**Hand-over after the customer visit: small six-axis table robot**

The customer makes small moulded and electronic parts. An operator picks each part from a tray, turns it over and sets it in a tester on the other side of the table. They want a six-axis table robot to do this behind a guard, two shifts a day. We expect to sell 300 a year, at a middle price.

What they need:

- Payload 1 kg, gripper included. Reach 465 mm, from the waist axis to the wrist centre.
- Returns to a taught point within ±0.1 mm.
- Waist turns at least ±140°, and the wrist bends at least ±90°.
- Three main axes at 250°/s or more, three wrist axes at 500°/s or more.
- Two people lift it onto the table: 25 kg at most.
- The base, with its sockets but without the plugs, stands on a patch of 360 x 240 mm.
- No cable outside the arm, since fixtures stand close by.
- It holds its pose when power fails, and knows its position after a weekend switched off.
- If control is lost, each main axis runs into a mechanical stop that holds with the payload on. Replacing a worn item afterwards is acceptable.
- Dry indoor air with some dust: IP40.

What it must fit:

- Grippers with the ISO 9409-1-31.5-4-M5 pattern. Their lead has a 4-pin M8 plug and needs 24 V, 1 A, one input and one output.
- The existing drive cabinet, which runs on 220 V, feeds six servo axes with brakes, and is good for 650 W of motors in all. Its cables end in a size 10B, 42-pole plug and a 17-pole M23 plug.

Processes and suppliers are open.

## Design

**The arm held out level**

I number the axes J1 (waist) to J6 (tool). The worst static case is the arm stretched level with 1 kg at the tool face. I make the upper arm 217 mm and the forearm 248 mm, with the forearm axis 15 mm above J3. Stretched, the wrist centre is 217 + √(248² + 15²) = 465.5 mm out, and the tool face is 106 mm further.

For the links I estimate 1.8 kg for the wrist, 2.9 kg for the forearm, 2.4 kg for the elbow and 6.5 kg for the upper arm, drives included. J3 then carries (1 × 0.354 + 1.8 × 0.294 + 2.9 × 0.174) × 9.81 = 13.6 N m. J2 carries an estimated 37 N m, and that figure rules the design.

The 650 W is shared as 200 W each for J1 and J2, 100 W for J3 and 50 W for each wrist axis. At J2, 0.64 N m × 100 × 0.75 for losses gives 48 N m, so the reducer's own 40 N m is the limit. J3 has 0.32 × 80 × 0.75 = 19 N m. J5 needs (1 × 0.106 + 1.8 × 0.05) × 9.81 = 1.9 N m and has 5.4. J4 sees the same load with the wrist bent square, and also has 5.4. J6 has 3.7 N m and carries only what hangs off its axis. J1 lifts nothing. Its 34 N m swings about 1.4 kg m² of stretched arm at 24 rad/s², before the motor's own inertia.

I buy strain-wave reducers with built-in crossed-roller bearings. A planetary gearbox costs less, but 3 arcmin of backlash is 0.5 mm at the tool face, against a target of ±0.1 mm. Every motor has a spring-applied brake and an absolute encoder, backed by a lithium cell in the connector box.

**Where the motors go if the cables stay inside**

Cables and drives compete for the same axes. At J1 and J4 the cables take the middle: the reducers are hollow, and each motor stands beside its reducer and drives it by belt. J2, J3 and J5 are forks, with the reducer in one cheek and a hollow journal with an idle bearing in the other. The cables pass through the journal.

A one-sided shoulder would save a journal and a bearing. It would also need a hollow reducer with the motor beside it. At the base's 52.5 mm belt centres, a 60 mm motor reaches 82.5 mm from the axis, far outside the 53.5 mm drum. So the J2 motor lies on its axis inside the drum.

The J3 motor could sit at the elbow, but there its 0.62 kg would be 135 mm further out when the arm is level. That adds 0.8 N m to J2, which has only about 3 to spare. I put it in a knee low on the upper arm, with a belt of 148.5 mm centres.

A straight arm has no room for that knee. The elbow's tail sweeps 97 mm about J3, the knee takes 39 from its axis to the floor of the fork's gap, and barrel and drum side by side are 91.5 between centres. That makes 227.5 mm, and there are 217. So the arm is a dog-leg with the knee behind the line.

At J5, a motor in line with the reducer would add 88 mm to one side of a fork 120 mm wide. I lay it across the forearm behind the wrist, with a belt of 90 mm centres. J6 needs no hollow centre, because the gripper plugs in on the forearm. Its motor and reducer sit in line in the wrist.

All belts run one to one. At peak, the J3 motor's 0.96 N m on a 15.3 mm pitch radius pulls 63 N. I draw that motor back with 65 N, so the slack side just stays tight.

**Castings, covers and small parts**

The base, connector box and five moving links are hollow, and all but the box are curved and full of bored seats. At 300 a year, die-casting tools for seven such shapes would not pay, and milling from solid would cut most of the metal away. I sand cast them in A356 with general walls of 4 to 7 mm and 1.2° draft on the base and box, then mill the seats.

The covers are moulded ABS, 2.5 mm thick. The shoulder and forearm covers each fit both sides, so one mould makes 600 a year. The upper arm's two covers are handed. Journals and input shafts are turned C45. Motor plates and brackets are laser-cut steel, and the plates are slotted along the belt for tensioning.

**Wires that twist**

A jacketed cable is stiff in torsion, so none crosses a joint. Fine-stranded PTFE wires lie greased in two loose braids, one for power and one for signals. They pass acetal liners with bores of 17.5 mm at J1, 54 at J2, 31 at J3 and J5, and 10.5 at J4. They are tied down on both sides of each joint they cross, so the slack stays where it is needed.

**Running into the stops**

J1 has a 12 mm pin in the base and one polyurethane cushion under the shoulder that serves both directions, at ±162°. J2 strikes cushions on the shoulder's deck. J3 has a 10 mm pin running in a track between two pads. The lower pad meets it at −43°, for the drum's sake. The rolled forearm sweeps 98 mm about J4 and the drum's radius is 53.5 mm, so their axes must stay 151.5 mm apart. At −60° they would be 217 × cos 60° + 15 = 123.5 mm apart, 28 too few. After a full-speed blow, which I estimate to press the pad in by 5°, they are 217 × cos 48° + 15 = 160 mm apart. The wrist lands on a soft plug in the forearm at ±113°. I estimate blows of 8 kN at J1, 5 kN at J2 and 4.5 kN at J3.

**Putting it together**

I build upward: J1 drive, shoulder, arm bundles down the open well, then the upper arm between the cheeks. The J2 motor enters from the cable side before the journal and its bearing, and comes out the same way. Elbow, forearm and wrist follow. The wrist's wires pass J4 with bare contacts and get their housings in the elbow. The connector box and covers close the job. The backup cell sits on a hatch and is changed from outside.

**Check against the brief**

The J4 stop that I ask for below isn't in the following model yet. That stop, the sum of the pieces' masses and the customer's answers to the questions below hold up its release.

- Payload 1 kg: open until the links are weighed. With its centre at the tool face, J2 carries about 37 of 40 N m by my estimates; every 100 mm beyond adds 1 N m. This is the thinnest margin, so motor temperature over a full shift is to be tested.
- Reach 465 mm: met, at 465.5 mm. A forearm of 244 mm would miss it by 3.5 mm; the 4 mm more cost about 0.2 N m at J2.
- Repeatability ±0.1 mm: to be tested.
- Travel: met, with ±160° at the waist and ±110° at the wrist.
- Speed: met by the gearing, with 297 to 337°/s on the main axes and 562 to 600°/s on the wrist. The loaded cycle is to be tested.
- Mass: not shown yet. 21 kg is specified, but my link estimates with 9 to 10 kg for the base and shoulder make about 23 of the 25 kg, which is too close for estimates. The pieces' masses have to be added up before release, and the sum confirmed on the scales.
- Footprint: met, at 319 x 202 mm with sockets.
- No outside cable: met for the arm's own wires. Missed for the gripper's lead, which runs outside, from the forearm socket past J5 and J6. The customer must say whether it may; otherwise the socket must move to the wrist, if there is room beside the J6 motor, which leaves only a short lead past J6.
- Keeping position: met by the backed-up encoders, whose counters draw 0.2 mA from a 2.4 Ah cell; that lasts 12,000 h, far past a weekend. Holding the pose: every motor has a brake, to be tested with the load on.
- Main-axis stops: missed in some poses, where the forearm meets the base before J2 or J3 reaches its stop. Elsewhere the blows are to be tested. J3's lower stop keeps even the rolled forearm off the drum, with 8 mm to spare after the estimated blow. Buffers can't guard the base, as the waist and the roll shift the place where the forearm lands: the customer must say whether the controller alone may do it, or J2 and J3 must give up travel, and with it the picks close to the base. The J1 cushion is replaced after a full-speed blow, and the shoulder must come off for that.
- IP40: to be tested. Running gaps are 1 to 2 mm, though they lead to sealed bearings and reducers. The tail cap, hatch, hood and bottom plate have no gasket.
- Tool pattern: met in its holes and 20 mm recess; the face has no 40 mm outer register, and the customer must say whether any gripper centres on one; if so, the flange must be given one. Gripper socket (M8, 4 pins, 3 A), cabinet sockets (10B with 42 poles, M23 with 17) and 650 W (2 × 200 + 100 + 3 × 50): met.
- Two-shift life: to be tested, wiring first. The J4 bundles twist 180° each way over about 225 mm. Their sleeve is nearly full, and the lay of the signal bundle at J1 is sensitive to its length.
- Price: not costed.

Some other weak spots remain. J4 and J6 have no mechanical stops, so a runaway there could damage wires. At J6 that is the gripper's 24 V lead; whether J6 needs a stop for it is a question for the customer too. At J4 I can't accept such damage, as the wires there carry 220 V and the forearm's earth, and a tear could make the casting live: J4 needs a mechanical stop, which costs some of its travel, and that need is missed. Between the heads of the reducer's screws and the forearm there are only 2 mm, so the stop has to stand outside the neck. Its place, a cushion that spares the reducer, and the travel that is left have to be worked out. Near the ends of J2 and J3 only the controller keeps the forearm off the base, which stays open until the customer has answered. Taking the forearm off means unpinning six small plugs. The harness runs through the J1 belt's loop, so a new belt has to be passed over the power connector's insert. There are no torque sensors, so the guard stays.

design.py (build123d, millimetres) builds the pieces and their assembly, and ends with product, the parts list, where each made piece names the folder of its shop programs. Its other words: bodies: what moves as one, the first standing still; joins: how the copies of a body hold; joints: a tree, each at 0 in the pose drawn; stops: copies that meet at the end of a range; couples: gears, screws, belts and cables; order: each copy with the way it comes from, and how far; show: about six seconds of the product at work; stands: false if it is held, hung or bolted down; mounted: what a wall, door or bench holds; yearly: how many are made in a year; spec: the ratings, loads, sizes and flows of such a product; drives: what moves each axis; tools: tool points with their payload; harnesses: wires and cables with their ends, holds and runs, cut to length. Part 1 of 4:

FILE: design.py
"""Six-axis table robot: 465 mm reach, 1 kg payload. It faces -x; drives lie on the +y side, cables on the -y side."""
import math
from collections import namedtuple
from functools import cache

from build123d import *

# Axes
J2_HEIGHT = 296
ARM_LENGTH = 217  # J2 to J3
ELBOW_OFFSET = 15  # J4 above J3
FOREARM_LENGTH = 248  # J3 to the wrist centre, along J4
TOOL_FACE = 106  # from the wrist centre
ARM_LEAN, FOREARM_RISE, WRIST_LEAN = 30, 32, -35

# Base and connector box, from the underside of the bell
BASE_HEIGHT = 156
WAIST_R, FOOT_R, BELL_MIDDLE = 78, 115.5, (106, 80)
BASE_HALF_WIDTH, BASE_BACK = 82, 69
BASE_WALL = 4.5
CAST_DRAFT, CAST_FILLET = 1.2, 2.2
LEDGE_TOP, PAD_HEIGHT = 7, 6
LEDGE = [(-84, 72), (-84, 82), (-58, 101), (85, 101), (91, 92)]
PADS = [[(-83, 81.5), (-58, 100), (-38, 100), (-38, 81.5)], [(62, 81.5), (62, 100), (84.5, 100), (90, 92), (90, 81.5)]]
FOOT_HOLES = [(x, y) for x in (-59, 81) for y in (-91, 91)]  # M8, on 140 x 182
FOOT_DOWELS = [(-45, -91), (68, 91)]  # 6 H7, seen from below
FOOT_HOLE, FOOT_DOWEL = 9, 6
BOX_FACE, BOX_DEPTH, BOX_WIDTH, BOX_HEIGHT, BOX_MIDDLE = 92, 83, 94, 134, 78
BOX_NOTCH, BOX_FOOT, BOX_LUG, BOX_WALL, BOX_BACK_WALL, BOX_FACE_WALL, BOX_EDGE = 12, 10, 16, 4, 6, 8, 1.5
HATCH, HATCH_OPENING, HATCH_MIDDLE = (58, 96), (42, 76), 47  # on the box's drive side
PORT_HEIGHT, PORT_TILT, PORT_FACE = 109, 20, 96.5
RATING_PLATE, RATING_HEIGHT = (82, 66), 47

# Shoulder, from the J2 axis. An outline is a ring of corners (x, y, radius, radius of the flank to the next)
RING_BOTTOM, RING_TOP, DECK = -133, -112, -71
CHEEK = [(0, 0, 60, -300), (-27, -100, 10, 400), (27, -100, 10, -300)]
CHEEK_INSIDE, CHEEK_FACE, CHEEK_BOSS = 73, 90, 65
SCOOP, DECK_EDGE = [(44, -70), (54, -97), (80, -110)], 2

# Upper arm, from the J2 axis, z toward J3
DRUM_R, DRUM_NEAR = 53.5, 71.5
COLLAR_R, COLLAR_START, COLLAR_END = 61.5, 46, 63
KNEE_DROP, KNEE_ANGLE, KNEE_R, FORK_R = 148.5, 24.5, 38, 48
FORK = [(0, 0, FORK_R, -250), (0, -KNEE_DROP, KNEE_R, 730)]
FORK_BOSS, FORK_INSIDE, FORK_FACE = 52.5, 60, 87
NECK_HALF_WIDTH = 58
FORK_GAP = (KNEE_R + 1, FORK_INSIDE, (34, 50))  # radius over the knee, half width, rise and radius of its corners
HAUNCH, HAUNCH_BLEND, GROOVE_START = [(-14, 50), (3, 60), (18.5, 83), (16.5, 104)], 25, -75  # the neck's front sweeps up into both cheeks

# Elbow, from the J3 axis: rows of x, half width, top and bottom from the J4 axis, fullness
J4_SEAM, NOSE_R = -80, 38
ELBOW_ROWS = [(J4_SEAM, NOSE_R, NOSE_R, -NOSE_R, 2), (-74, 44, 45, -45.5, 2.3), (-64, 46.5, 47, -55, 2.6), (-48, 47, 47, -63, 2.8), (-20, 47, 47, -66.5, 2.8),
              (10, 47, 47, -66.5, 2.8), (42, 45, 45, -66, 2.8), (70, 42, 42, -64, 2.5)]
ELBOW_FACE, ELBOW_BOSS_R, ELBOW_TAIL = 51, 43, ELBOW_ROWS[-1][0]
BELLY_PORT, BELLY_BOSS = (-42, -51), 11
FLANK_PIP, FLANK_TILT = (-27, -40.5, 43.5), 28
LINK_WALL = 4.5

# Forearm, from the wrist centre, x toward the elbow
FOREARM = [(-2, 2, 38, 41), (-2, -2, 38, 0), (122, -24, 16, 400), (122, 24, 16, 0)]
FOREARM_BOSS, FOREARM_INSIDE, FOREARM_FACE, FOREARM_BOSS_R = 42.5, 47, 60, 39.8
FOREARM_END = FOREARM_LENGTH + J4_SEAM - 1
FOREARM_NECK = [(116, 58, 39.5, 9), (126, 57, 39.5, 6.5), (136, 52, 39.3, 4), (146, 43.5, 38.7, 2.6), (157, 39, NOSE_R, 2.1), (FOREARM_END, NOSE_R, NOSE_R, 2)]  # x, half width, half height, fullness
CROTCH_R = 41
J5_CENTRES = 90  # J5 to its motor

# Wrist, from the wrist centre, z toward the tool
WRIST_R, WRIST_FACE, WRIST_BOSS_R, WRIST_TOP = 40, 41, 33, 70
NOSE_SCREW, NOSE_THICK, FLANGE_R, FLANGE_EDGE = 30, 6, 37, 2

# Covers
COVER_WALL, COVER_DRAFT, COVER_SEAT = 2.5, 2, 3.2
COVER_LEDGE, CROWN_EDGE = (1.5, 0.4), 4  # width and fall of the ledge on a skirt; radius round a crown, one wall less inside
GASKET, GASKET_GAP, SCREW_COLLAR = 1.5, 1, 5.2  # foam, free and squeezed; collars under the screws set the gap
SHOULDER_CROWN = [(0, 1, 37, 400), (-9, -36, 18, 60), (9, -36, 18, 400)]
FOREARM_CROWN = [(-15, 13, 7, 90), (-15, -13, 7, 170), (56, -1, 30, 0), (118, -12.5, 8, 120), (118, 12.5, 8, 0), (56, 1, 30, 170)]
FOREARM_CREASE = (110, 113)  # where the crease from the crown's widest corner meets the skirt
ARM_DOME = [(8, 3), (13, 5), (18, 10), (22, 19), (24, 30)]  # height, inset
TAIL_DOME = [(0, 0), (6, 1.2), (11, 4), (14, 9)]
COVER_GATE = (2.4, COVER_WALL / 2)  # width and depth

ORIGIN = Location()
UP = (Align.CENTER, Align.CENTER, Align.MIN)
DOWN = (Align.CENTER, Align.CENTER, Align.MAX)


def far(y):
    """A face at that y which looks toward the drive side."""
    return Pos(0, y, 0) * Rot(-90, 0, 180)


def near(y):
    """A face at -y which looks toward the cable side."""
    return Pos(0, -y, 0) * Rot(90, 0, 0)


def back(x, z=0):
    """A face at that x which looks backward."""
    return Location(Plane.YZ.offset(x)) * Pos(0, z)


def front(x, z=0):
    """A face at that x which looks forward."""
    return back(x, z) * Rot(0, 180, 0)


AT_FORK = Pos(0, 0, ARM_LENGTH) * Rot(0, -KNEE_ANGLE, 0)
AT_KNEE = AT_FORK * Pos(0, 0, -KNEE_DROP)
NECK_LENGTH = AT_KNEE.position.length
AT_NECK = Rot(0, math.degrees(math.atan2(AT_KNEE.position.X, AT_KNEE.position.Z)), 0)
AT_PORT = Pos(-PORT_FACE, 0, PORT_HEIGHT) * Rot(0, PORT_TILT - 90, 0)
AT_RATING = Pos(0, -BASE_HALF_WIDTH, 0) * Rot(90 - CAST_DRAFT, 0, 0) * Pos(0, RATING_HEIGHT)
AT_BOX = back(BOX_FACE, BOX_MIDDLE)

# Where each link stands
BASE_AT = Pos(0, 0, PAD_HEIGHT)
SHOULDER_AT = Pos(0, 0, J2_HEIGHT)
ARM_AT = SHOULDER_AT * Rot(0, ARM_LEAN, 0)
ELBOW_AT = Pos((ARM_AT * AT_FORK).position) * Rot(0, FOREARM_RISE, 0)
FOREARM_AT = ELBOW_AT * Pos(-FOREARM_LENGTH, 0, ELBOW_OFFSET)
WRIST_AT = Pos(FOREARM_AT.position) * Rot(0, WRIST_LEAN, 0)


def outline(corners, inset=0):
    """A face bounded by corner arcs and the flanks tangent to them: straight (0), bulging (+) or hollow (-)."""
    flanks = []
    for (x0, y0, r0, flank), (x1, y1, r1, _) in zip(corners, corners[1:] + corners[:1]):
        a, b = Vector(x0, y0), Vector(x1, y1)
        span, along = (b - a).length, (b - a).normalized()
        out = Vector(along.Y, -along.X)
        if flank:
            p, q = flank - r0, flank - r1
            foot = (p * p - q * q + span * span) / (2 * span)
            centre = a + along * foot - out * math.copysign(math.sqrt(p * p - foot * foot), flank)
            first, last = (a - centre) / p, (b - centre) / q
            flanks.append(Edge.make_three_point_arc(*(centre + way * (flank - inset) for way in (first, (first + last).normalized(), last))))
        else:
            way = along * ((r0 - r1) / span) + out * math.sqrt(1 - ((r0 - r1) / span) ** 2)
            flanks.append(Edge.make_line(a + way * (r0 - inset), b + way * (r1 - inset)))
    return Face(Wire([edge for a, b in zip(flanks, flanks[1:] + flanks[:1]) for edge in (a, Edge.make_tangent_arc(a @ 1, a % 1, b @ 0))]))


def oval(half, top, bottom, fullness, inset=0):
    """A superellipse: fullness 2 is an ellipse, 3 is nearly a rounded square."""
    bulge = lambda v: math.copysign(abs(v) ** (2 / fullness), v)
    quarter = [0, 9, 25, 45, 65, 81]
    turns = [math.radians(start + angle) for start in (-90, 0, 90, 180) for angle in quarter]
    points = [Vector((half - inset) * bulge(math.cos(t)), (top + bottom) / 2 + ((top - bottom) / 2 - inset) * bulge(math.sin(t))) for t in turns]
    return Face(Wire([Edge.make_spline(points, periodic=True, parameters=[start + angle for start in (0, 90, 180, 270) for angle in (0, 14, 30, 45, 60, 76)] + [360])]))


def circle(diameter, count, start=0):
    """The points of a bolt circle."""
    return [(diameter / 2 * math.cos(t), diameter / 2 * math.sin(t)) for t in (math.radians(start + 360 * k / count) for k in range(count))]


def grid(across, up, x=0, y=0):
    """The four corners of a rectangle."""
    return [(x + i * across / 2, y + j * up / 2) for i, j in ((1, 1), (-1, 1), (-1, -1), (1, -1))]


def on_rim(face, spots, inset=4):
    """Screw places just inside an outline, x pointing outward. A spot is an edge's number and a share of its length."""
    edges = face.edges()
    ways = [(edges[k] @ share, (edges[k] % share).cross(Vector(0, 0, 1))) for k, share in spots]
    return [Location(Plane(point - out * inset, out, (0, 0, 1))) for point, out in ways]


def points_of(places, hand=1):
    return [(hand * p.position.X, p.position.Y) for p in places]


Servo = namedtuple("Servo", "side corner pilot bolt_circle flange shaft shaft_length key end_thread stator brake encoder_d")
SERVO_200 = Servo(60, 80, 50, 70, 8, 14, 30, 5, 5, 50, 27, 48)
SERVO_100 = Servo(40, 53, 30, 46, 5, 8, 25, 3, 3, 52, 30, 36)
SERVO_50 = SERVO_100._replace(stator=40)
ENCODER_LENGTH, POD_HEIGHT, POD_SETBACK, SOCKET_OFFSET, SADDLE_SETBACK = 18, 9, 14, 5.7, 16
Hollow = namedtuple("Hollow", "outside flange bolt_circle bolts body depth face bore shaft hub hub_circle hub_thread input input_circle")
HOLLOW_20 = Hollow(95, 8, 84, 12, 74, 25.5, 19, 21, 26, 62, 46, 4, 34, 27.5)
HOLLOW_14 = Hollow(70, 7, 64, 8, 54, 26.5, 19, 14, 18, 45, 34, 3, 27, 20.5)
INPUT_STUB, INPUT_THREAD, HUB_THREAD, WAVE_WIDTH = 6, 5, 9, 10
Hat = namedtuple("Hat", "outside ring bolt_circle bolts length hub hub_circle hub_bolts pitch seal")
HAT_20 = Hat(90, 15.5, 84, 12, 28.5, 70, 62, 12, 51, 74)
HAT_14 = Hat(70, 10, 64, 8, 17.5, 50, 44, 6, 36, 53)
HAT_RELIEF = 1  # a hat's diaphragm waves inside its clamped ring, and needs this room
Cup = namedtuple("Cup", "outside flange bolt_circle screw body nose hub hub_circle hub_thread pitch recess seal")
CUP_17 = Cup(79, 8, 71, 4, 63, 29, 38, 27, 5, 43, 48, 53)
CUP_14 = Cup(73, 7, 65, 3, 56, 23, 31, 23, 4, 36, 40, 53)
HUB_PROUD, PILOT, PLAY = 3, 2, 0.03  # an output stands proud of its housing and enters the link; play of a pilot
O_RING, O_GROOVE = 1.5, (2.1, 1.15)
Bearing = namedtuple("Bearing", "bore outside width")
BEARING_6813, BEARING_6808, BEARING_698 = Bearing(65, 85, 10), Bearing(40, 52, 7), Bearing(8, 19, 6)
BALL_6813 = 4.8
BEARING_PRESS, BEARING_SLIP, BEARING_FLOAT = 0.02, 0.01, 0.5  # one ring of an idle bearing is tight, and the other floats
SHAFT_SEAL, SEAL_LEAD = Bearing(12, 19, 4), (1, 2.75)  # the lip rides up a cone of 20 degrees

# HTD 3M belt stages, all one to one
BELT_PITCH, BELT_BACK, BELT_LAND, GROOVE_WIDTH, GROOVE_DEPTH, TOOTH_TIP = 3, 0.8, 0.38, 2, 1.3, 0.3
Pulley = namedtuple("Pulley", "teeth belt face bore key")
PULLEY_40, PULLEY_32 = Pulley(40, 9, 9.4, 14, 5), Pulley(32, 6, 7, 8, 3)
INPUT_WHEEL = PULLEY_32._replace(face=8, key=2)
PULLEY_HUB, PULLEY_FLANGE, SET_SCREW = 2.5, 1.2, 8
J1_CENTRES, J4_CENTRES = 52.5, 36
J1_WHEEL, J4_WHEEL, WHEEL_RECESS = 12, 10.5, 3  # thickness under the screws
J4_NOSE, NOSE_TAPER = 2.5, 1.4  # the J4 wheel's teeth run out in a cone, which combs the belt into mesh

# Hidden made pieces
Journal = namedtuple("Journal", "bearing flange bolt_circle pilot pilot_length reach bore oversize end_play")
JOURNAL_J2 = Journal(BEARING_6813, 104, 95, 86, 7, 18.5, 57, BEARING_PRESS, 0)  # draws its bearing out with it, which frees the J2 motor
JOURNAL_SMALL = Journal(BEARING_6808, 72, 63, 54, 8, 26, 34, -BEARING_SLIP, BEARING_FLOAT)
JOURNAL_FLANGE, LINER_WALL, LINER_FLARE = 4, 1.5, 8
CAP_START, CAP_PLATE, CAP_HEIGHT, CAP_LIP, CAP_BOSS = -5, 4, 19.5, 1.5, 23
BEARING_START, BEARING_END = 0.5, CAP_HEIGHT - CAP_LIP
SPACER, SPACER_LENGTH = (16, 18.9), BEARING_END - BEARING_START - 2 * BEARING_698.width
SHAFT_START, SHAFT_COLLAR, SHAFT_END, KEY_LENGTH = -16, -6, 27.5, 8
SHAFT_KEYS = (-11, 22.5)
WHEEL_START, WHEEL_HUB, WHEEL_SCREW = 13.5, 27, 24.5
Wave = namedtuple("Wave", "servo hub cam plate")  # hub and cam are measured back from the end of the motor's shaft
WAVE_J2, WAVE_J6 = Wave(SERVO_200, 16, 11, 30), Wave(SERVO_50, 10, 0, 24)
FLANGE_ROOM = (23, 3)  # in the tool flange, for the screws of the J6 wave generator
ADAPTER_D, ADAPTER_RIM, ADAPTER_BODY, ADAPTER_THICK = 108, 8, 86, 14
THIN_SHEET, SHEET, THICK_SHEET, RATING_SHEET = 1.52, 3.04, 4.76, 0.61
DUCT_R, DUCT_FLANGE, DUCT_WIDTH, DUCT_HEIGHT, DUCT_SHEET = 33, 44, 73, 10, 1.21
BRACKET_WIDTH, BRACKET_HEIGHT, BRACKET_HEEL, BRACKET_TOE, KNEE_BRACKET_HEIGHT = 20, 17, 9, -5, 33
BRACKET_WINDOW = (10, 4, 6)  # size, and its middle below the top
RIB_FACE, RIB_THICK, RIB_EDGE = 22, 10, 33  # across the elbow's roof
SHELF_HEIGHT, SHELF_FLANGE, SHELF_SCREWS = 30.5, 15, 10
SHELF_TONGUE, SHELF_WINGS, SHELF_SLOT, WING_MIDDLE, PLUG_STATIONS = (56, 16), (14, 60), (7, 3), 13, (32, 42, 52)
SLOT_OFFSET, SLOT_PITCH = 24.5, 7
BOARD_SIZE, BOARD_THICK, STANDOFF = (58, 44), 1.6, 6
CELL_D, CELL_LENGTH = 14.5, 50
ACCESS_D, ACCESS_WALL, PRY_NOTCH = 42, 8.5, 6
POCKET_RIM, CHEEK_FLOOR, FORK_FLOOR, FORK_SEAT, KNEE_PAD, J5_SEAT = 7.5, 80, 67, 70, 75, 54
LUG_THICK = 9
KNEE_LUGS = FORK_SEAT - LUG_THICK  # inside this, the knee's barrel is plain
J1_FLOOR, J3_WALL, J4_WALL, J5_WALL = 12, 8, 9, 6  # what the output screws clamp
J1_MOTOR_HEIGHT, J4_MOTOR_FACE = 103, -21
CABLE_WINDOW = (42, 36, -33)  # passes the power insert when the J1 belt is changed
FOREARM_WINDOW = (53, 58, 95.5)
NOSE_PILOT, SPOT_FACE, SPOT_STOCK = 6, 14, 1.5
LAND_D, LAND_STOCK = 76, 2  # faced over the J1 reducer's housing

# Where the hidden units lie in their links; z is the way the flange screws of a reducer or journal come out, and the way a motor's shaft points
AT_J1 = Pos(0, 0, BASE_HEIGHT)
AT_J1_OUT = Pos(0, 0, PAD_HEIGHT + BASE_HEIGHT + HOLLOW_20.face - J2_HEIGHT)
AT_J1_MOTOR = Pos(-J1_CENTRES, 0, J1_MOTOR_HEIGHT) * Rot(0, 0, -90)
AT_J2_OUT = far(COLLAR_END - PILOT)
AT_J2 = AT_J2_OUT * Pos(0, 0, HAT_20.length)
AT_J2_MOTOR = AT_NECK * far(COLLAR_END - ADAPTER_THICK) * Rot(0, 0, 90)
AT_J3 = AT_FORK * far(FORK_SEAT)
AT_J3_OUT = far(FORK_SEAT - CUP_17.nose)
AT_J3_MOTOR = AT_KNEE * far(KNEE_PAD) * Rot(0, 0, 90)
AT_J4 = front(J4_SEAM + 11, ELBOW_OFFSET)
AT_J4_OUT = front(FOREARM_LENGTH + AT_J4.position.X - HOLLOW_14.face)
AT_J4_MOTOR = front(J4_MOTOR_FACE, ELBOW_OFFSET - J4_CENTRES) * Rot(0, 0, 90)
AT_J5 = far(J5_SEAT)
AT_J5_OUT = far(J5_SEAT - CUP_14.nose)
AT_J5_MOTOR = Pos(J5_CENTRES, 0, 0) * far(FOREARM_FACE) * Rot(0, 0, 90)
AT_J6 = Pos(0, 0, WRIST_TOP + NOSE_THICK - PILOT)
AT_J6_MOTOR = Pos(0, 0, WRIST_TOP - NOSE_PILOT) * Rot(0, 0, -90)
AT_J2_JOURNAL, AT_J3_JOURNAL, AT_J5_JOURNAL = near(CHEEK_FLOOR), AT_FORK * near(FORK_SEAT), near(FOREARM_FACE)
AT_ACCESS = front(J5_CENTRES - CROTCH_R + 7)
AT_BOARD = AT_BOX * Pos(0, 36, STANDOFF)
FLIP = Rot(180, 0, 0)
AT_LEDGE, AT_SOLES = Pos(0, 0, LEDGE_TOP), Pos(0, 0, -PAD_HEIGHT) * FLIP
AT_BOX_RIM = AT_BOX * Pos(0, 0, GASKET_GAP)
AT_BOX_BACK = AT_BOX_RIM * Pos(0, 0, BOX_DEPTH)
AT_HATCH = AT_BOX_RIM * Pos(BOX_WIDTH / 2, 0) * Rot(0, 90 - CAST_DRAFT, 0) * Pos(-HATCH_MIDDLE, 0)
AT_CELL = AT_HATCH * Pos(9, 0) * FLIP * Rot(0, 0, -90)
ENCODER_SOCKET, POWER_SOCKET = (-28, 22), (21, 0)
POWER_CUTOUT, ENCODER_CUTOUT, SOCKET_INSIDE = (35, 65), 20, 10
POWER_PINS, SIGNAL_PINS = (4.4, 6, 6, 7), circle(14, 11) + circle(7, 6)
TOOL_PANEL, TOOL_PINS = 3, circle(3.5, 4, 45)
TOOL_SOCKET = namedtuple("Socket", "thread hole flange face tail cups nut nut_thick")(10, 10.2, 13, 8, 7, 3, 12, 2.5)  # M8, A-coded, IEC 61076-2-104
AT_TOOL_SOCKET = Pos(110, -36, CROTCH_R - 1 - LINK_WALL)
AT_SHELF = Pos(RIB_FACE, 0, SHELF_HEIGHT)
AT_BELLY = Pos(BELLY_PORT[0], 0, BELLY_PORT[1]) * FLIP

# The controller's limits, and the end stops that lie a little past them
LIMITS = {1: (-160, 160), 2: (-120, 60), 3: (-42, 180), 4: (-180, 180), 5: (-110, 110), 6: (-360, 360)}
OVERRUN = {1: (2, 2), 2: (3, 3), 3: (1, 3), 5: (3, 3)}  # J3's lower pad begins early, so that its stroke ends before the rolled forearm reaches the drum
STOPS = {axis: (LIMITS[axis][0] - below, LIMITS[axis][1] + above) for axis, (below, above) in OVERRUN.items()}
STOP_HEAD, SLEEVE_BORE, J2_SLEEVE = 8, 12.5, 17  # the sleeved head of an M8 screw, which shears at 26 kN

# J1: a pin in the base runs in a track under the shoulder. One cushion, in a cast lug, lies across both its ends, so all its length works either way;
# past its stroke, the pin's top meets the end of the track
J1_PIN, J1_PIN_HOLE, J1_PIN_DEPTH = (12, 45), 11.98, 25  # reamed under size, for the press
J1_TRACK_R, J1_TRACK_WIDTH, J1_TRACK_DEPTH, J1_TRACK_END = 61, 13.2, 20, STOPS[1][1] + 10
J1_LUG_R, J1_LUG_ANGLE, SKIRT_R, J1_BOSS = 49, 80, WAIST_R - 5, (26, 32)
J1_SEAT_DEPTH, SEAT_CORNER, J1_CUSHION_THICK = 15.5, 3.5, 13.5  # the cushion has room to swell over the base
J1_CUSHION_ANGLE = 2 * (180 - STOPS[1][1] - math.degrees(math.asin(J1_PIN[0] / 2 / J1_TRACK_R)))
AT_J1_STOP, AT_J1_TRACK = AT_J1 * Pos(J1_TRACK_R, 0), Pos(0, 0, RING_BOTTOM)
AT_J1_PIN, AT_J1_CUSHION = AT_J1_STOP * Pos(0, 0, J1_PIN[1] - J1_PIN_DEPTH), AT_J1_TRACK * Pos(0, 0, J1_SEAT_DEPTH - J1_CUSHION_THICK)

# J2: forward the screw on the collar, and backward a dog on the drum, meets a cushion that lies on the deck against a cast lug.
# 20 J at full speed shorten a cushion of 50 Shore D by a quarter: 7 degrees, and 5 kN at the most
AT_J2_STOP = Rot(0, -34, 0) * Pos(0, 49.5, COLLAR_R + 1)
STRIKE = 180 + STOPS[2][0] + AT_J2_STOP.orientation.Y  # both meet their cushions so many degrees short of the bottom
Cushion = namedtuple("Cushion", "at width height rebate", defaults=[(0, 0)])
CUSHION_BACK, STOP_LUG, LUG_ROOT, DOG_REACH = 14, 10, 3, 69.5
FRONT_CUSHION = Cushion(Pos(0, AT_J2_STOP.position.Y, 0), 24, 8.5, (8, 2.5))  # the collar's zero pip passes through the rebate
REAR_CUSHION = Cushion(Rot(0, 0, 180) * Pos(0, 57.5, 0), 16, 16)
AT_DOG = Rot(0, 180 - STRIKE - STOPS[2][1], 0) * Pos(0, REAR_CUSHION.at.position.Y, DOG_REACH)
AT_BUFFER = Pos(AT_KNEE.position) * Rot(0, 180 - ARM_LEAN, 0) * Pos(6, -74, KNEE_R + 2)  # keeps the knee off the shoulder while the rear cushion is out
BUFFER_D, BUFFER_HEIGHT, BUFFER_THREAD, BUFFER_STUD = 20, 6, 5, 8

# J3: a pin in the fork runs in a track of the elbow, between two pads that fill its ends.
# 6.7 J at full speed shorten a pad of 64 Shore D by an eighth: 5 degrees, and 4.5 kN at the most
STOP_PIN, STOP_PIN_HOLE = (10, 30), 9.97  # reamed under size, for the press
TRACK_R, TRACK_WIDTH, TRACK_DEPTH = 34.5, 11.2, 12
PAD_LEAD, PAD_THICK, PAD_PRESS, PAD_HORN = 41, 11.5, 0.3, 1  # degrees from the pin to the middle of a pad's heel
AT_J3_STOP = AT_J3_JOURNAL * Pos(0, -TRACK_R)
PIN_ENDS = [KNEE_ANGLE - 90 + stop for stop in STOPS[3]]
STOP_PADS = [near(ELBOW_FACE - TRACK_DEPTH + PAD_THICK / 2) * Rot(0, 0, end) * side for end, side in zip(PIN_ENDS, (FLIP, ORIGIN))]

# Screwed joints: the face with the threads, the places on it, thread, screw length, what the screw clamps, and the washers in that
# Screws in the drives and stops are class 12.9; they, the set screws and the buffer go in with medium thread locker
Bolts = namedtuple("Bolts", "at points size length grip washers shallow", defaults=[(), False])
PITCH = {2.5: 0.45, 3: 0.5, 4: 0.7, 5: 0.8, 6: 1, 8: 1.25, 10: 0.75, 16: 1.5}
CLEARANCE = {2.5: 2.9, 3: 3.4, 4: 4.5, 5: 5.5}
HEAD = {3: 5.5, 4: 7, 5: 8.5, 8: 13}
Washer = namedtuple("Washer", "name bore outside thick")
WASHER_M4, WASHER_M5 = Washer("Washer M4", 4.3, 9, 0.8), Washer("Washer M5", 5.3, 10, 1)
SPRING_M4, SPRING_M5 = Washer("Spring washer M4", 4.1, 7.6, 0.9), Washer("Spring washer M5", 5.1, 9.2, 1.2)  # DIN 127 B, pressed flat
CHEEK_SPOTS = on_rim(outline(CHEEK), [(0, 0), (1, 0.5), (3, 0.5), (4, 1), (5, 0.5)])
FORK_SPOTS = on_rim(outline(FORK), [(0, 0.11), (0, 0.83), (1, 0.5), (2, 0.25), (2, 0.86)])
FOREARM_SPOTS = [Pos(x, side * 36) * Rot(0, 0, side * 90) for x in (25, 62, 120) for side in (-1, 1)]
TAIL_SPOTS = on_rim(oval(*ELBOW_ROWS[-1][1:]), [(0, share) for share in (0.14, 0.5, 0.86)], 4.5)
TAIL_GATE = Pos(0, ELBOW_ROWS[-1][3]) * Rot(0, 0, -90)
BRACKET_HOLES = [(0, -5), (0, 5)]


def motor_bolts(at, servo, length):
    return Bolts(at * FLIP, circle(servo.bolt_circle, 4, 45), 4, length, servo.flange)


def wheel_bolts(at, unit, grip):
    return Bolts(at * Pos(0, 0, -unit.depth - INPUT_STUB) * FLIP, circle(unit.input_circle, 6), 3, int(grip) + 4, grip)


def cover_bolts(at, spots, hand=1):
    return Bolts(at, points_of(spots, hand), 3, 10, COVER_SEAT + GASKET_GAP)


def bracket_bolts(at):
    return Bolts(at, BRACKET_HOLES, 3, 6, THIN_SHEET)


def on_washers(bolts, *washers):
    return bolts._replace(grip=bolts.grip + sum(washer.thick for washer in washers), washers=washers)


def plate_bolts(at, points, length=12):
    return on_washers(Bolts(at, points, 4, length, THICK_SHEET), WASHER_M4)


def earth_bolts(at, *points):
    """A ring terminal lies in contact grease on a bare pad, under a plain washer and a spring washer."""
    return on_washers(Bolts(at, list(points), 4, 10, 0), WASHER_M4, SPRING_M4)


def cushion_bolts(size):
    return Bolts(size.at * back(CUSHION_BACK, DECK + size.height / 2), [(0, 0)], 4, 20, STOP_LUG)


def end_plate_bolts(motor, wave):
    """An end plate's two screws in the wave generator, and its one in the motor's shaft."""
    end, size = motor * Pos(0, 0, wave.servo.shaft_length), wave.servo.end_thread
    return Bolts(end, circle(wave.servo.shaft + 8, 2, 90), 3, 6, THIN_SHEET), Bolts(end, [(0, 0)], size, 2 * size, THIN_SHEET)


J1_FLANGE = Bolts(AT_J1, circle(HOLLOW_20.bolt_circle, HOLLOW_20.bolts), 3, 16, HOLLOW_20.flange)
J1_OUTPUT = Bolts(AT_J1_OUT, circle(HOLLOW_20.hub_circle, 8), 4, 20, J1_FLOOR)
J1_INPUT = wheel_bolts(AT_J1, HOLLOW_20, J1_WHEEL)
J1_MOTOR = motor_bolts(AT_J1_MOTOR, SERVO_200, 12)
J1_PLATE = plate_bolts(AT_J1_MOTOR * Pos(0, 0, THICK_SHEET) * FLIP, grid(76, 38), 16)
J2_FLANGE = Bolts(AT_J2 * Pos(0, 0, -HAT_20.ring), circle(HAT_20.bolt_circle, HAT_20.bolts), 3, 25, HAT_20.ring + SHEET)
J2_OUTPUT = Bolts(AT_J2_MOTOR * Pos(0, 0, ADAPTER_THICK - PILOT) * FLIP, circle(HAT_20.hub_circle, HAT_20.hub_bolts), 3, 16, 8.5)
J2_ADAPTER = Bolts(AT_J2_MOTOR * Pos(0, 0, ADAPTER_THICK - ADAPTER_RIM), circle(98, 8), 4, 12, 3.5)
J2_MOTOR = motor_bolts(AT_J2_MOTOR, SERVO_200, 14)
J2_WAVE, J2_SHAFT = end_plate_bolts(AT_J2_MOTOR, WAVE_J2)
ADAPTER_THREADS = J2_MOTOR._replace(at=FLIP)
J2_JOURNAL = Bolts(AT_J2_JOURNAL, circle(JOURNAL_J2.bolt_circle, 6), 4, 10, JOURNAL_FLANGE)
J3_FLANGE = Bolts(AT_J3, circle(CUP_17.bolt_circle, 8), 4, 20, CUP_17.flange + CAP_PLATE)
J3_OUTPUT = Bolts(AT_J3_OUT * FLIP, circle(CUP_17.hub_circle, 6), 5, 16, J3_WALL)
J3_MOTOR = motor_bolts(AT_J3_MOTOR, SERVO_100, 10)
J3_PLATE = plate_bolts(AT_J3_MOTOR, [(0, -25.5), (0, 25.5)])
J3_JOURNAL = Bolts(AT_J3_JOURNAL, circle(JOURNAL_SMALL.bolt_circle, 6), 4, 12, JOURNAL_FLANGE)
J4_FLANGE = Bolts(AT_J4, circle(HOLLOW_14.bolt_circle, HOLLOW_14.bolts), 3, 12, HOLLOW_14.flange)
J4_OUTPUT = Bolts(AT_J4_OUT, circle(HOLLOW_14.hub_circle, 8), 3, 16, J4_WALL)
J4_INPUT = wheel_bolts(AT_J4, HOLLOW_14, J4_WHEEL)
J4_MOTOR = motor_bolts(AT_J4_MOTOR, SERVO_50, 10)
J4_PLATE = plate_bolts(AT_J4_MOTOR * Pos(0, 0, THICK_SHEET) * FLIP, [(28, -22), (28, 22)])
J5_FLANGE = Bolts(AT_J5, circle(CUP_14.bolt_circle, 8), 3, 16, CUP_14.flange + CAP_PLATE)
J5_OUTPUT = Bolts(AT_J5_OUT * FLIP, circle(CUP_14.hub_circle, 6), 4, 12, J5_WALL)
J5_MOTOR = motor_bolts(AT_J5_MOTOR, SERVO_50, 10)
J5_PLATE = plate_bolts(AT_J5_MOTOR, [(0, -31), (0, 31)])
J5_JOURNAL = Bolts(AT_J5_JOURNAL * Rot(0, 0, 30), circle(JOURNAL_SMALL.bolt_circle, 6), 4, 12, JOURNAL_FLANGE)
J6_FLANGE = Bolts(AT_J6, circle(HAT_14.bolt_circle, HAT_14.bolts), 3, 16, HAT_14.ring)
J6_OUTPUT = Bolts(AT_J6 * Pos(0, 0, HAT_14.length), circle(HAT_14.hub_circle, HAT_14.hub_bolts), 3, 12, 7)
J6_MOTOR = motor_bolts(AT_J6_MOTOR, SERVO_50, 10)._replace(shallow=True)
J6_WAVE, J6_SHAFT = end_plate_bolts(AT_J6_MOTOR, WAVE_J6)
NOSE = on_washers(Bolts(Pos(0, 0, WRIST_TOP), grid(2 * NOSE_SCREW, 2 * NOSE_SCREW), 4, 14, NOSE_THICK), SPRING_M4)
TOOL_CIRCLE, TOOL_PIN, TOOL_RECESS = 31.5, (5, 7), (20, 6)  # the holes and recess of ISO 9409-1-31.5-4-M5; pin hole and recess H7
TOOL = Bolts(Pos(0, 0, TOOL_FACE), circle(TOOL_CIRCLE, 4, 45), 5, 7, 0)
BOTTOM = Bolts(FLIP, [(-102, 0), (-68, 71), (0, 71), (58, 55), (58, -55), (0, -71), (-68, -71)], 3, 8, THIN_SHEET)
BOX = on_washers(Bolts(AT_BOX, grid(BOX_WIDTH - BOX_NOTCH, BOX_HEIGHT - BOX_NOTCH), 5, 30, BOX_LUG + GASKET_GAP), WASHER_M5, SPRING_M5)
HATCH_SCREWS = Bolts(AT_HATCH, grid(HATCH[0] - 10, HATCH[1] - 10), 3, 8, SHEET)
POWER = Bolts(AT_BOX_BACK, grid(32, 83, *POWER_SOCKET), 4, 10, 4)  # size 10B bulkhead housing
SIGNAL = Bolts(AT_BOX_BACK, grid(19.8, 19.8, *ENCODER_SOCKET), 3, 8, 3)  # M23 flange socket
STANDOFFS = Bolts(AT_BOARD * Pos(0, 0, -STANDOFF), grid(BOARD_SIZE[0] - 8, BOARD_SIZE[1] - 8), 3, 6, 0)
BOARD = Bolts(AT_BOARD, STANDOFFS.points, 3, 5, BOARD_THICK)
CELL_CLIP = Bolts(AT_CELL, [(0, -13)], 4, 6, 2.4)
EARTH = earth_bolts(AT_BOX, (-31, -12), (31, -12))
SHOULDER_EARTH = earth_bolts(near(CHEEK_FLOOR + 7), (20, -66))
ARM_EARTH = earth_bolts(AT_FORK * near(FORK_SEAT), (-14, -108))
ELBOW_EARTH = earth_bolts(back(RIB_FACE + 1, 39), (-18.5, 0), (18.5, 0))
FOREARM_EARTH = earth_bolts(near(FOREARM_FACE), (54, 18))
WRIST_EARTH = earth_bolts(Pos(0, 0, 52), (26.5, 0))
RATING = Bolts(AT_RATING, grid(67, 57), 2.5, 4, RATING_SHEET)
PORT = Bolts(AT_PORT, [(0, 0)], 16, 8, 0)
DUCT = Bolts(Pos(0, 0, DECK), grid(72, 36), 3, 6, DUCT_SHEET)
CHEEK_COVERS = [cover_bolts(side(CHEEK_FACE), CHEEK_SPOTS) for side in (near, far)]
FORK_COVERS = [cover_bolts(AT_FORK * side(FORK_FACE), FORK_SPOTS, hand) for side, hand in ((near, 1), (far, -1))]
FOREARM_COVERS = [cover_bolts(turn * near(FOREARM_FACE), FOREARM_SPOTS) for turn in (ORIGIN, FLIP)]
TAIL_COVER = cover_bolts(back(ELBOW_TAIL, ELBOW_OFFSET), TAIL_SPOTS)._replace(length=8, grip=COVER_SEAT)
BASE_BRACKET = bracket_bolts(AT_BOX * Pos(0, -56) * Rot(0, 0, 90))
BOX_BRACKET = bracket_bolts(AT_BOX_BACK * Pos(-12, -22, -BOX_BACK_WALL) * FLIP * Rot(0, 0, 180))
BELL_BRACKET = bracket_bolts(Pos(10, -58, 42) * FLIP * Rot(0, 0, -90))
CHEEK_BRACKET = bracket_bolts(near(CHEEK_FLOOR) * Pos(-14, -65))
KNEE_BRACKET = bracket_bolts(AT_NECK * near(FORK_SEAT) * Pos(19, NECK_LENGTH - 6) * Rot(0, 0, 180))
FORK_BRACKET, LEAD_BRACKET = (bracket_bolts(AT_FORK * near(FORK_SEAT) * Pos(x, -76)) for x in (-16, 14))
PLUG_BRACKET = bracket_bolts(AT_SHELF * back(0, SHELF_SCREWS) * Rot(0, 0, 90))
BAY_BRACKET = bracket_bolts(near(FOREARM_FACE) * Pos(126.5, 0) * Rot(0, 0, 180))
FOREARM_BRACKET = bracket_bolts(near(FOREARM_FACE) * Pos(54, -12) * Rot(0, 0, 90))
J2_STOP = Bolts(AT_J2_STOP, [(0, 0)], STOP_HEAD, 12, 0, shallow=True)
BUFFER = Bolts(AT_BUFFER, [(0, 0)], BUFFER_THREAD, BUFFER_STUD + 6, 0)
BELLY = Bolts(AT_BELLY, [(0, 0)], 6, 6, 0)

# Bores of the castings: the face they start from, diameter, depth, and whether they are a bored fit with a lead-in
Seat = namedtuple("Seat", "at diameter depth fit", defaults=[False])
LEAD_IN = 0.5
EDGE_BREAK = 0.4  # on cut edges that a hand meets


def spot_faces(bolts, diameter=SPOT_FACE):
    return [Seat(bolts.at * Pos(x, y, SPOT_STOCK), diameter, SPOT_STOCK) for x, y in bolts.points]


def output_seats(at, face, body, hub):
    """In a driven link: room for the reducer's nose, and the pilot for its output, which lies that far below the face."""
    return [Seat(at * Pos(0, 0, face), body + 2, face - PILOT), Seat(at * Pos(0, 0, PILOT), hub, PILOT, True)]


def sleeve_seats(at, unit, wall):
    return [Seat(at * FLIP, unit.shaft + 4, 2), Seat(at * FLIP * Pos(0, 0, -2), unit.bore - 1, wall - 2, True)]


def bearing_seats(at, bearing, shoulder, wall, oversize=-BEARING_PRESS, end_play=0):
    depth = bearing.width + end_play
    return [Seat(at, bearing.outside + oversize, depth, True), Seat(at * Pos(0, 0, -depth), shoulder, wall)]


BASE_SEATS = [Seat(AT_J1, HOLLOW_20.body, 13, True), Seat(AT_PORT * Pos(0, 0, 4), 23, 4)]
BASE_THREADS = [J1_FLANGE, J1_PLATE, BOTTOM, BOX, STANDOFFS, EARTH, BASE_BRACKET, BELL_BRACKET, RATING, PORT]
SHOULDER_SEATS = [Seat(AT_J1_OUT * FLIP * Pos(0, 0, PILOT), HOLLOW_20.hub, PILOT, True), *sleeve_seats(AT_J1_OUT, HOLLOW_20, J1_FLOOR),
                  Seat(AT_J1_OUT * Pos(0, 0, J1_FLOOR + 2), 56, 2),
                  Seat(far(CHEEK_FACE), HAT_20.outside, CHEEK_FACE - J2_FLANGE.at.position.Y, True), Seat(J2_FLANGE.at, HAT_20.hub + 2, 10),
                  Seat(near(CHEEK_FACE), JOURNAL_J2.flange + 2, CHEEK_FACE - CHEEK_FLOOR), Seat(AT_J2_JOURNAL, JOURNAL_J2.pilot, 8, True),
                  Seat(CHEEK_BRACKET.at * Pos(2, 0, 2), 30, 2), Seat(AT_J1_OUT * FLIP * Pos(0, 0, PILOT + LAND_STOCK), LAND_D + 4, LAND_STOCK)]
SHOULDER_THREADS = [SHOULDER_EARTH, J2_FLANGE, J2_JOURNAL, DUCT, CHEEK_BRACKET, *CHEEK_COVERS]
ARM_SEATS = [Seat(far(COLLAR_END), ADAPTER_D + 0.5, ADAPTER_RIM), Seat(J2_ADAPTER.at, ADAPTER_BODY, 14, True),
             *bearing_seats(near(DRUM_NEAR), BEARING_6813, SERVO_200.corner + 2, 5, BEARING_SLIP, BEARING_FLOAT),
             Seat(AT_FORK * far(FORK_FACE), CUP_17.outside + 3, FORK_FACE - FORK_SEAT), Seat(AT_J3, CUP_17.body, 19, True),
             Seat(AT_J3_JOURNAL * Pos(0, 0, 2), JOURNAL_SMALL.flange + 8, 2), Seat(AT_J3_JOURNAL, JOURNAL_SMALL.pilot, 19, True)]
KNEE_SEATS = [Seat(J3_PLATE.at * Pos(0, y, FORK_FACE - KNEE_PAD), 26, FORK_FACE - KNEE_PAD) for y in (-20, 20)]
ARM_THREADS = [J2_ADAPTER, J3_FLANGE, J3_PLATE, J3_JOURNAL, KNEE_BRACKET, FORK_BRACKET, LEAD_BRACKET, ARM_EARTH, *FORK_COVERS, J2_STOP, BUFFER]
ELBOW_SEATS = [Seat(front(J4_SEAM, ELBOW_OFFSET), HOLLOW_14.outside + 1, AT_J4.position.X - J4_SEAM), Seat(AT_J4, HOLLOW_14.body, 12, True),
               *output_seats(AT_J3_OUT, ELBOW_FACE - AT_J3_OUT.position.Y, CUP_17.body, CUP_17.hub), Seat(J3_OUTPUT.at * Pos(0, 0, J3_WALL + 2), 38, 2),
               *bearing_seats(near(ELBOW_FACE), BEARING_6808, 48, 9.5)]
ELBOW_THREADS = [J4_FLANGE, J4_PLATE, TAIL_COVER, PLUG_BRACKET, ELBOW_EARTH, BELLY._replace(length=9)]
FOREARM_SEATS = [*output_seats(AT_J4_OUT * FLIP, FOREARM_END - AT_J4_OUT.position.X, HOLLOW_14.body, HOLLOW_14.hub), *sleeve_seats(AT_J4_OUT, HOLLOW_14, J4_WALL),
                 Seat(far(FOREARM_FACE), CUP_14.outside + 1, FOREARM_FACE - J5_SEAT), Seat(AT_J5, CUP_14.body, 13, True), Seat(AT_J5_JOURNAL, JOURNAL_SMALL.pilot, 19, True),
                 Seat(AT_ACCESS * Pos(0, 0, 10), ACCESS_D + 3, 10), Seat(AT_ACCESS, ACCESS_D, ACCESS_WALL + 3),
                 Seat(AT_ACCESS, ACCESS_D - 0.5, AT_J4_OUT.position.X - J4_WALL - AT_ACCESS.position.X)]
SOCKET_SEATS = [Seat(AT_TOOL_SOCKET * Pos(0, 0, LINK_WALL + 1), 19, LINK_WALL + 1 - TOOL_PANEL), Seat(AT_TOOL_SOCKET * Pos(0, 0, TOOL_PANEL), TOOL_SOCKET.hole, TOOL_PANEL + 1)]
FOREARM_THREADS = [J5_FLANGE, J5_PLATE, J5_JOURNAL, FOREARM_BRACKET, BAY_BRACKET, FOREARM_EARTH, *FOREARM_COVERS]
WRIST_BORE = 70
WRIST_SEATS = [Seat(NOSE.at, WRIST_BORE, NOSE_PILOT + 1, True), *output_seats(AT_J5_OUT, WRIST_FACE - AT_J5_OUT.position.Y, CUP_14.body, CUP_14.hub),
               Seat(J5_OUTPUT.at * Pos(0, 0, J5_WALL + 2), 33, 2), *bearing_seats(near(WRIST_FACE), BEARING_6808, 48, 12), *spot_faces(WRIST_EARTH, 12)]

# Zero marks: a joint is at zero when the grooves on its two links stand in line
Mark = namedtuple("Mark", "at length depth")
MARK_WIDTH = 1.6


def rim_mark(at, radius, depth):
    """A notch 1 mm into a rim, on its -x side."""
    return Mark(at * Pos(-radius - 4, 0), 10, depth)


BASE_MARK, SHOULDER_MARK = rim_mark(AT_J1, WAIST_R, 6), rim_mark(Pos(0, 0, RING_BOTTOM) * FLIP, WAIST_R, 6)
J3_MARKS = Mark(front(-FORK_R, ARM_LENGTH) * Pos(-FORK_BOSS - 3, 0), 9, 3.8), rim_mark(far(ELBOW_FACE) * Rot(0, 0, 180), ELBOW_BOSS_R, 5)
J4_MARKS = rim_mark(front(J4_SEAM, ELBOW_OFFSET) * Rot(0, 0, -90), NOSE_R + 0.5, 3), rim_mark(back(FOREARM_END) * Rot(0, 0, -90), NOSE_R, 6)
J5_MARKS = Mark(front(-CROTCH_R) * Pos(-FOREARM_BOSS - 2.5, 0), 7, 3.5), Mark(far(WRIST_R) * Pos(0, 46) * Rot(0, 0, 90), 14, 1)
NOSE_MARK = Mark(Pos(-WRIST_R, 0, NOSE_THICK), 7, 1)


def turned(profile):
    """A solid of revolution about z from (radius, height) points; a third number rounds that corner."""
    with BuildPart() as body:
        with BuildSketch(Plane.XZ) as section:
            Polygon(*[point[:2] for point in profile], align=None)
            for radius, height, rounding in (point for point in profile if len(point) == 3):
                fillet(section.vertices().sort_by_distance((radius, height))[0], rounding)
        revolve(axis=Axis.Z)
    return body.part


def post(place, diameter, length, mode=Mode.ADD):
    """Adds a cylinder that starts at a face and runs into the piece behind it."""
    with Locations(place):
        Cylinder(diameter / 2, length, align=DOWN, mode=mode)


def pip():
    """A cast mark beside a joint."""
    return turned([(0, -1), (4.5, -1), (2, 2, 3.5), (0, 2)])


def cast_boss(diameter, depth):
    return turned([(0, -depth), (diameter / 2 + 1, -depth), (diameter / 2, 0), (0, 0)])


def gap_section(radius, half_width, corner):
    with BuildSketch(mode=Mode.PRIVATE) as section:
        with BuildLine():
            flare = ThreePointArc((-half_width, radius + corner[0]), (0, radius), (half_width, radius + corner[0]))
            Polyline(flare @ 1, (half_width, 230), (-half_width, 230), flare @ 0)
        make_face()
        fillet(section.vertices().group_by(Axis.Y)[0], corner[1])
    return section.sketch


def saddle(radius, half_width, corner, sweep):
    """The gap of a fork: a U turned about the barrel that joins its cheeks, to both sides of z."""
    with BuildPart() as gap:
        with BuildSketch(Plane.YZ.rotated((0, -sweep / 2, 0))):
            add(gap_section(radius, half_width, corner))
        revolve(axis=Axis.Y, revolution_arc=sweep)
    return gap.part


def bell(wall=0):
    """The base's bell, cut flat at both sides and behind; with a wall, the room in it."""
    with BuildPart() as body:
        with BuildSketch(Plane.XZ):
            with BuildLine():
                flank = ThreePointArc((FOOT_R - wall, 0), (BELL_MIDDLE[0] - wall, BELL_MIDDLE[1]), (WAIST_R - 1.2 * wall, BASE_HEIGHT))
                Polyline(flank @ 1, (0, BASE_HEIGHT), (0, 0), flank @ 0)
            make_face()
        revolve(axis=Axis.Z)
        with BuildSketch() as plan:
            with Locations((BASE_BACK - wall, 0)):
                Rectangle(2 * FOOT_R, 2 * (BASE_HALF_WIDTH - wall), align=(Align.MAX, Align.CENTER))
            fillet(plan.vertices(), 6)
            if not wall:
                Rectangle(2 * BOX_FACE - 10, BOX_WIDTH + 2)
        extrude(amount=BASE_HEIGHT + 1, taper=CAST_DRAFT, mode=Mode.INTERSECT)
    return body.part

@cache
def base_skin():
    with BuildPart() as base:
        add(bell())
        flank = base.faces().filter_by(lambda f: f.geom_type in (GeomType.REVOLUTION, GeomType.TORUS))
        fillet([e for e in flank.edges() if e.length > 150 and abs(e.center().Y) > WAIST_R and e.center().Z > LEDGE_TOP], 5)
        with BuildSketch(Plane.YZ.offset(BOX_FACE)) as boss:
            Trapezoid(BOX_WIDTH + 5, BOX_MIDDLE + BOX_HEIGHT / 2, 90 - CAST_DRAFT, align=(Align.CENTER, Align.MIN))
            fillet(boss.vertices().group_by(Axis.Y)[-1], 3)
        extrude(amount=-BOX_FACE / 2)
        with BuildSketch() as ledge:
            Polygon(*[(x, -y) for x, y in LEDGE], *LEDGE[::-1], align=None)
            fillet(ledge.vertices(), 4)
        extrude(amount=LEDGE_TOP, taper=CAST_DRAFT)
        with BuildSketch(Plane.YZ.offset(BASE_BACK - 6)):  # the ledges blend into the flats
            with Locations((BASE_HALF_WIDTH + CAST_FILLET - 0.3, LEDGE_TOP + CAST_FILLET - 0.1)):
                Rectangle(2 * CAST_FILLET, 2 * CAST_FILLET, align=Align.MAX)
                Circle(CAST_FILLET, mode=Mode.SUBTRACT)
            mirror(about=Plane.YZ)
        extrude(amount=LEDGE[1][0] - BASE_BACK + 12)
        with BuildSketch() as pads:
            for pad in PADS:
                Polygon(*pad[::-1], align=None)
            fillet(pads.vertices(), 1.5)
            mirror(about=Plane.XZ)
        extrude(amount=-PAD_HEIGHT, taper=2 * CAST_DRAFT)
    return base.part


@cache
def shoulder_skin():
    with BuildPart() as turret:
        add(turned([(0, RING_BOTTOM), (WAIST_R, RING_BOTTOM), (WAIST_R, RING_TOP), (60, DECK), (0, DECK)]), rotation=(0, 0, 90))
        fillet(turret.edges().filter_by(GeomType.CIRCLE).sort_by(Axis.Z)[1], 12)
        with BuildSketch(Plane.XZ):
            with BuildLine():
                scoop = ThreePointArc(*SCOOP)
                Polyline(scoop @ 1, (SCOOP[2][0], SCOOP[0][1]), scoop @ 0)
            make_face()
            mirror(about=Plane.YZ)
        extrude(amount=WAIST_R, both=True, mode=Mode.SUBTRACT)
        fillet([e for e in turret.edges(Select.NEW) if e.geom_type != GeomType.LINE and e.center().Z < DECK - 1], 3)
    with BuildPart() as shoulder:
        extrude(near(0) * outline(CHEEK), CHEEK_FACE, both=True)
        with BuildSketch(Plane.YZ):
            with Locations((0, DECK)):
                RectangleRounded(2 * CHEEK_INSIDE, -3 * DECK, 7, align=(Align.CENTER, Align.MIN))
        extrude(amount=WAIST_R, both=True, mode=Mode.SUBTRACT)
        add(turret.part)
        fillet([e for e in shoulder.edges(Select.NEW) if e.center().Z < DECK - 0.01], 5)
        fillet([e for e in shoulder.edges() if abs(e.center().Z - DECK) < 0.01 and abs(e.center().X) > DUCT_R], DECK_EDGE)
        add(far(0) * turned([(0, CHEEK_BOSS), (56, CHEEK_BOSS), (59, CHEEK_INSIDE), (0, CHEEK_INSIDE)]))
        for cushion in (FRONT_CUSHION, REAR_CUSHION):  # each cushion's lug runs into the cheek beside it
            across, down = cushion.rebate
            with BuildSketch(Plane(cushion.at * back(CUSHION_BACK, DECK - LUG_ROOT))):
                with Locations((-cushion.width / 2, 0)):
                    RectangleRounded(cushion.width + 14, LUG_ROOT + cushion.height - down, 1.5, align=Align.MIN)
                    RectangleRounded(cushion.width - across, LUG_ROOT + cushion.height, 1.5, align=Align.MIN)
            extrude(amount=STOP_LUG)
        add(Pos(0, CHEEK_INSIDE + 5, 0) * front(-CHEEK[0][2]) * pip())
    return shoulder.part


def neck_outline(inset=0):
    return AT_NECK * near(0) * outline([(0, NECK_LENGTH + 1, KNEE_R - 3, -70), (0, 0, DRUM_R - 1, -200)], inset)


def haunches():
    """The blend of the neck's front into the fork; the fork's gap runs on through it as a groove."""
    with BuildPart() as blend:
        with BuildSketch(Plane.XZ):
            with BuildLine():
                FilletPolyline(*HAUNCH, radius=HAUNCH_BLEND)
                Polyline(HAUNCH[-1], (KNEE_R, 2 * KNEE_R), (0, KNEE_R), HAUNCH[0])
            make_face()
        extrude(amount=NECK_HALF_WIDTH - 2, both=True)
        fillet(blend.faces().filter_by(Plane.XZ).edges(), 3)
        extrude(AT_KNEE * Rot(0, KNEE_ANGLE + GROOVE_START, 0) * back(0) * gap_section(*FORK_GAP), NECK_LENGTH, both=True, mode=Mode.SUBTRACT)
    return blend.part


@cache
def upper_arm_skin():
    with BuildPart() as fork:
        extrude(AT_FORK * near(0) * outline(FORK), FORK_FACE, both=True)
        add(AT_KNEE * saddle(*FORK_GAP, 200), mode=Mode.SUBTRACT)
        fillet([e for e in fork.edges(Select.NEW) if e.geom_type != GeomType.LINE], 3)
        for side in (far, near):
            add(AT_FORK * side(0) * turned([(0, FORK_BOSS), (FORK_R - 3, FORK_BOSS), (FORK_R - 0.5, FORK_INSIDE + 4), (0, FORK_INSIDE + 4)]))
    with BuildPart() as neck:
        extrude(neck_outline(), NECK_HALF_WIDTH, both=True)
        fillet(neck.edges().filter_by(GeomType.CIRCLE), 8)
        add(fork.part)
        fillet(neck.edges(Select.NEW), 5)
    with BuildPart() as arm:
        with BuildSketch() as drum:
            Polygon((0, -DRUM_NEAR), (DRUM_R, -DRUM_NEAR), (DRUM_R, COLLAR_START - 3), (COLLAR_R, COLLAR_START), (COLLAR_R, COLLAR_END), (0, COLLAR_END), align=None)
            fillet(drum.vertices().filter_by(lambda v: 0 < v.Y < COLLAR_END), 3)
        revolve(axis=Axis.Y)
        add(neck.part)
        fillet(arm.edges(Select.NEW), 2)
        add(haunches())
        with BuildSketch(Plane(AT_DOG)):
            RectangleRounded(J2_SLEEVE, REAR_CUSHION.width, 1.5)
        extrude(amount=DRUM_R - 3 - DOG_REACH)
        for pad, diameter, depth in ((AT_J2_STOP, J2_SLEEVE, 11), (AT_BUFFER, BUFFER_D, 7)):
            add(pad * cast_boss(diameter, depth))
        add(Pos(0, COLLAR_END - 5, 0) * front(-COLLAR_R) * pip())
        add(Pos(0, FORK_INSIDE + 7, 0) * front(-FORK_R, ARM_LENGTH) * pip())
    return arm.part


def elbow_section(row, inset=0):
    return back(row[0], ELBOW_OFFSET) * oval(*row[1:], inset)


@cache
def elbow_skin():
    with BuildPart() as elbow:
        loft([elbow_section(row) for row in ELBOW_ROWS])
        for side in (far, near):
            add(side(0) * turned([(0, 12), (ELBOW_BOSS_R + 2, 12), (ELBOW_BOSS_R, ELBOW_FACE), (0, ELBOW_FACE)]))
            fillet(elbow.edges(Select.NEW), CAST_FILLET)
        add(AT_BELLY * cast_boss(BELLY_BOSS, 6))
        add(Pos(FLANK_PIP) * Rot(90 - FLANK_TILT, 0, 0) * pip())
    return elbow.part


@cache
def forearm_skin():
    with BuildPart() as forearm:
        extrude(near(0) * outline(FOREARM), FOREARM_FACE, both=True)
        add(Pos(J5_CENTRES, 0, 0) * Rot(0, -90, 0) * saddle(41, FOREARM_INSIDE, (4, 14), 180), mode=Mode.SUBTRACT)
        fillet(forearm.edges(Select.NEW), 3)
        for side in (far, near):
            add(side(0) * turned([(0, FOREARM_BOSS), (FOREARM_BOSS_R - 0.2, FOREARM_BOSS, 2), (FOREARM_BOSS_R, FOREARM_INSIDE + 4), (0, FOREARM_INSIDE + 4)]))
        loft([back(x) * oval(half, high, -high, fullness) for x, half, high, fullness in FOREARM_NECK])
        add(Pos(0, FOREARM_FACE - 7, 0) * front(-CROTCH_R) * pip())
    return forearm.part


def wrist_outline():
    """A round body drawn out to four corners for the nose screws."""
    corners = []
    for x, y in ((1, 1), (-1, 1), (-1, -1), (1, -1)):
        corners += [(x * NOSE_SCREW, y * NOSE_SCREW, 4, 0), ((x - y) * 2, (x + y) * 2, WRIST_R - 4, 0)]
    return outline(corners)


@cache
def wrist_skin():
    with BuildPart() as wrist:
        extrude(wrist_outline(), WRIST_TOP)
        revolve(wrist_outline().split(Plane.YZ), Axis.Y, 180)
        post(far(WRIST_FACE), 2 * WRIST_BOSS_R, 2 * WRIST_FACE)
        fillet(wrist.edges(Select.NEW), CAST_FILLET)
    return wrist.part


def divided(face, stations):
    """An outline whose straight flanks are divided at these x."""
    edges = []
    for edge in face.edges():
        start, end = edge @ 0, edge @ 1
        points = [start, *sorted((Vector(x, start.Y) for x in stations), key=lambda p: (p - start).length), end]
        edges += [Edge.make_line(a, b) for a, b in zip(points, points[1:])] if edge.geom_type == GeomType.LINE else [edge]
    return Face(Wire(edges))


def crowned(rim, crown, skirt, height, wall=0, crease=()):
    """A cover with an upright skirt, a ledge on it, slanted flanks and a flat crown; with a wall, the room under it."""
    lean, (width, fall), top = skirt * math.tan(math.radians(COVER_DRAFT)), COVER_LEDGE, skirt - 0.8 * wall
    steps = [Pos(0, 0, z) * divided(outline(rim, wall + inset), crease) for z, inset in ((0, 0), (top - fall, lean), (top, lean + width))]
    with BuildPart() as body:
        loft([*steps, Pos(0, 0, height - wall) * outline(crown, 0.4 * wall)], ruled=True)
        fillet(body.faces().sort_by(Axis.Z)[-1].edges(), CROWN_EDGE - wall)
        if wall:
            fillet([e for e in body.edges() if abs(e.center().Z - top + fall) < 0.01], wall / 2)  # under the ledge
    return body.part


def shoulder_shell(wall=0):
    return crowned(CHEEK, SHOULDER_CROWN, 7, 20, wall)


def forearm_shell(wall=0):
    return crowned(FOREARM, FOREARM_CROWN, 12, 32, wall, FOREARM_CREASE)


def arm_shell(wall=0):
    """A skirt with a bead on it, and a dome; with a wall, the room under them."""
    skirt, bead = ARM_DOME[0]
    with BuildPart() as body:
        loft([Pos(0, 0, z) * outline(FORK, inset + wall) for z, inset in ((0, 0), (skirt - 1.5 - 0.7 * wall, 0.3), (skirt - 0.7 * wall, bead))], ruled=True)
        rise = [0.7, 0.6, 0.8, 1, 1]
        loft([Pos(0, 0, z - wall * k) * outline(FORK, inset + wall * side) for (z, inset), k, side in zip(ARM_DOME, rise, [1, 0.8, 0.6, 0.3, 0])])
    return body.part


def thread_depth(bolts):
    return round(bolts.length - bolts.grip + (2 if bolts.size == STOP_HEAD else 1), 1)


def drill_depth(bolts):
    return thread_depth(bolts) + (2 if bolts.shallow else 3) * PITCH[bolts.size]


def holes(at, points, diameter, depth):
    """Cuts holes from a face into the piece that is being built."""
    with Locations(*[at * Pos(x, y) for x, y in points]):
        Cylinder(diameter / 2, depth, align=DOWN, mode=Mode.SUBTRACT)


def countersink(at, points, diameter):
    """Breaks the mouths of these holes."""
    with Locations(*[at * Pos(x, y) for x, y in points]):
        Cone(diameter / 2 - EDGE_BREAK, diameter / 2 + EDGE_BREAK, 2 * EDGE_BREAK, align=DOWN, mode=Mode.SUBTRACT)


def tap(*joints):
    """Cuts the threads of these joints, with the drill's run-out under them."""
    cutters = []
    for bolts in joints:
        major, minor = bolts.size / 2, (bolts.size - PITCH[bolts.size]) / 2
        thread, drilled = -thread_depth(bolts), -drill_depth(bolts)
        hole = turned([(0, 0.3), (0, drilled - 0.36 * minor), (minor, drilled), (minor, thread), (major, thread), (major, 0.3)])
        cutters += [bolts.at * Pos(x, y) * hole for x, y in bolts.points]
    add(cutters, mode=Mode.SUBTRACT)
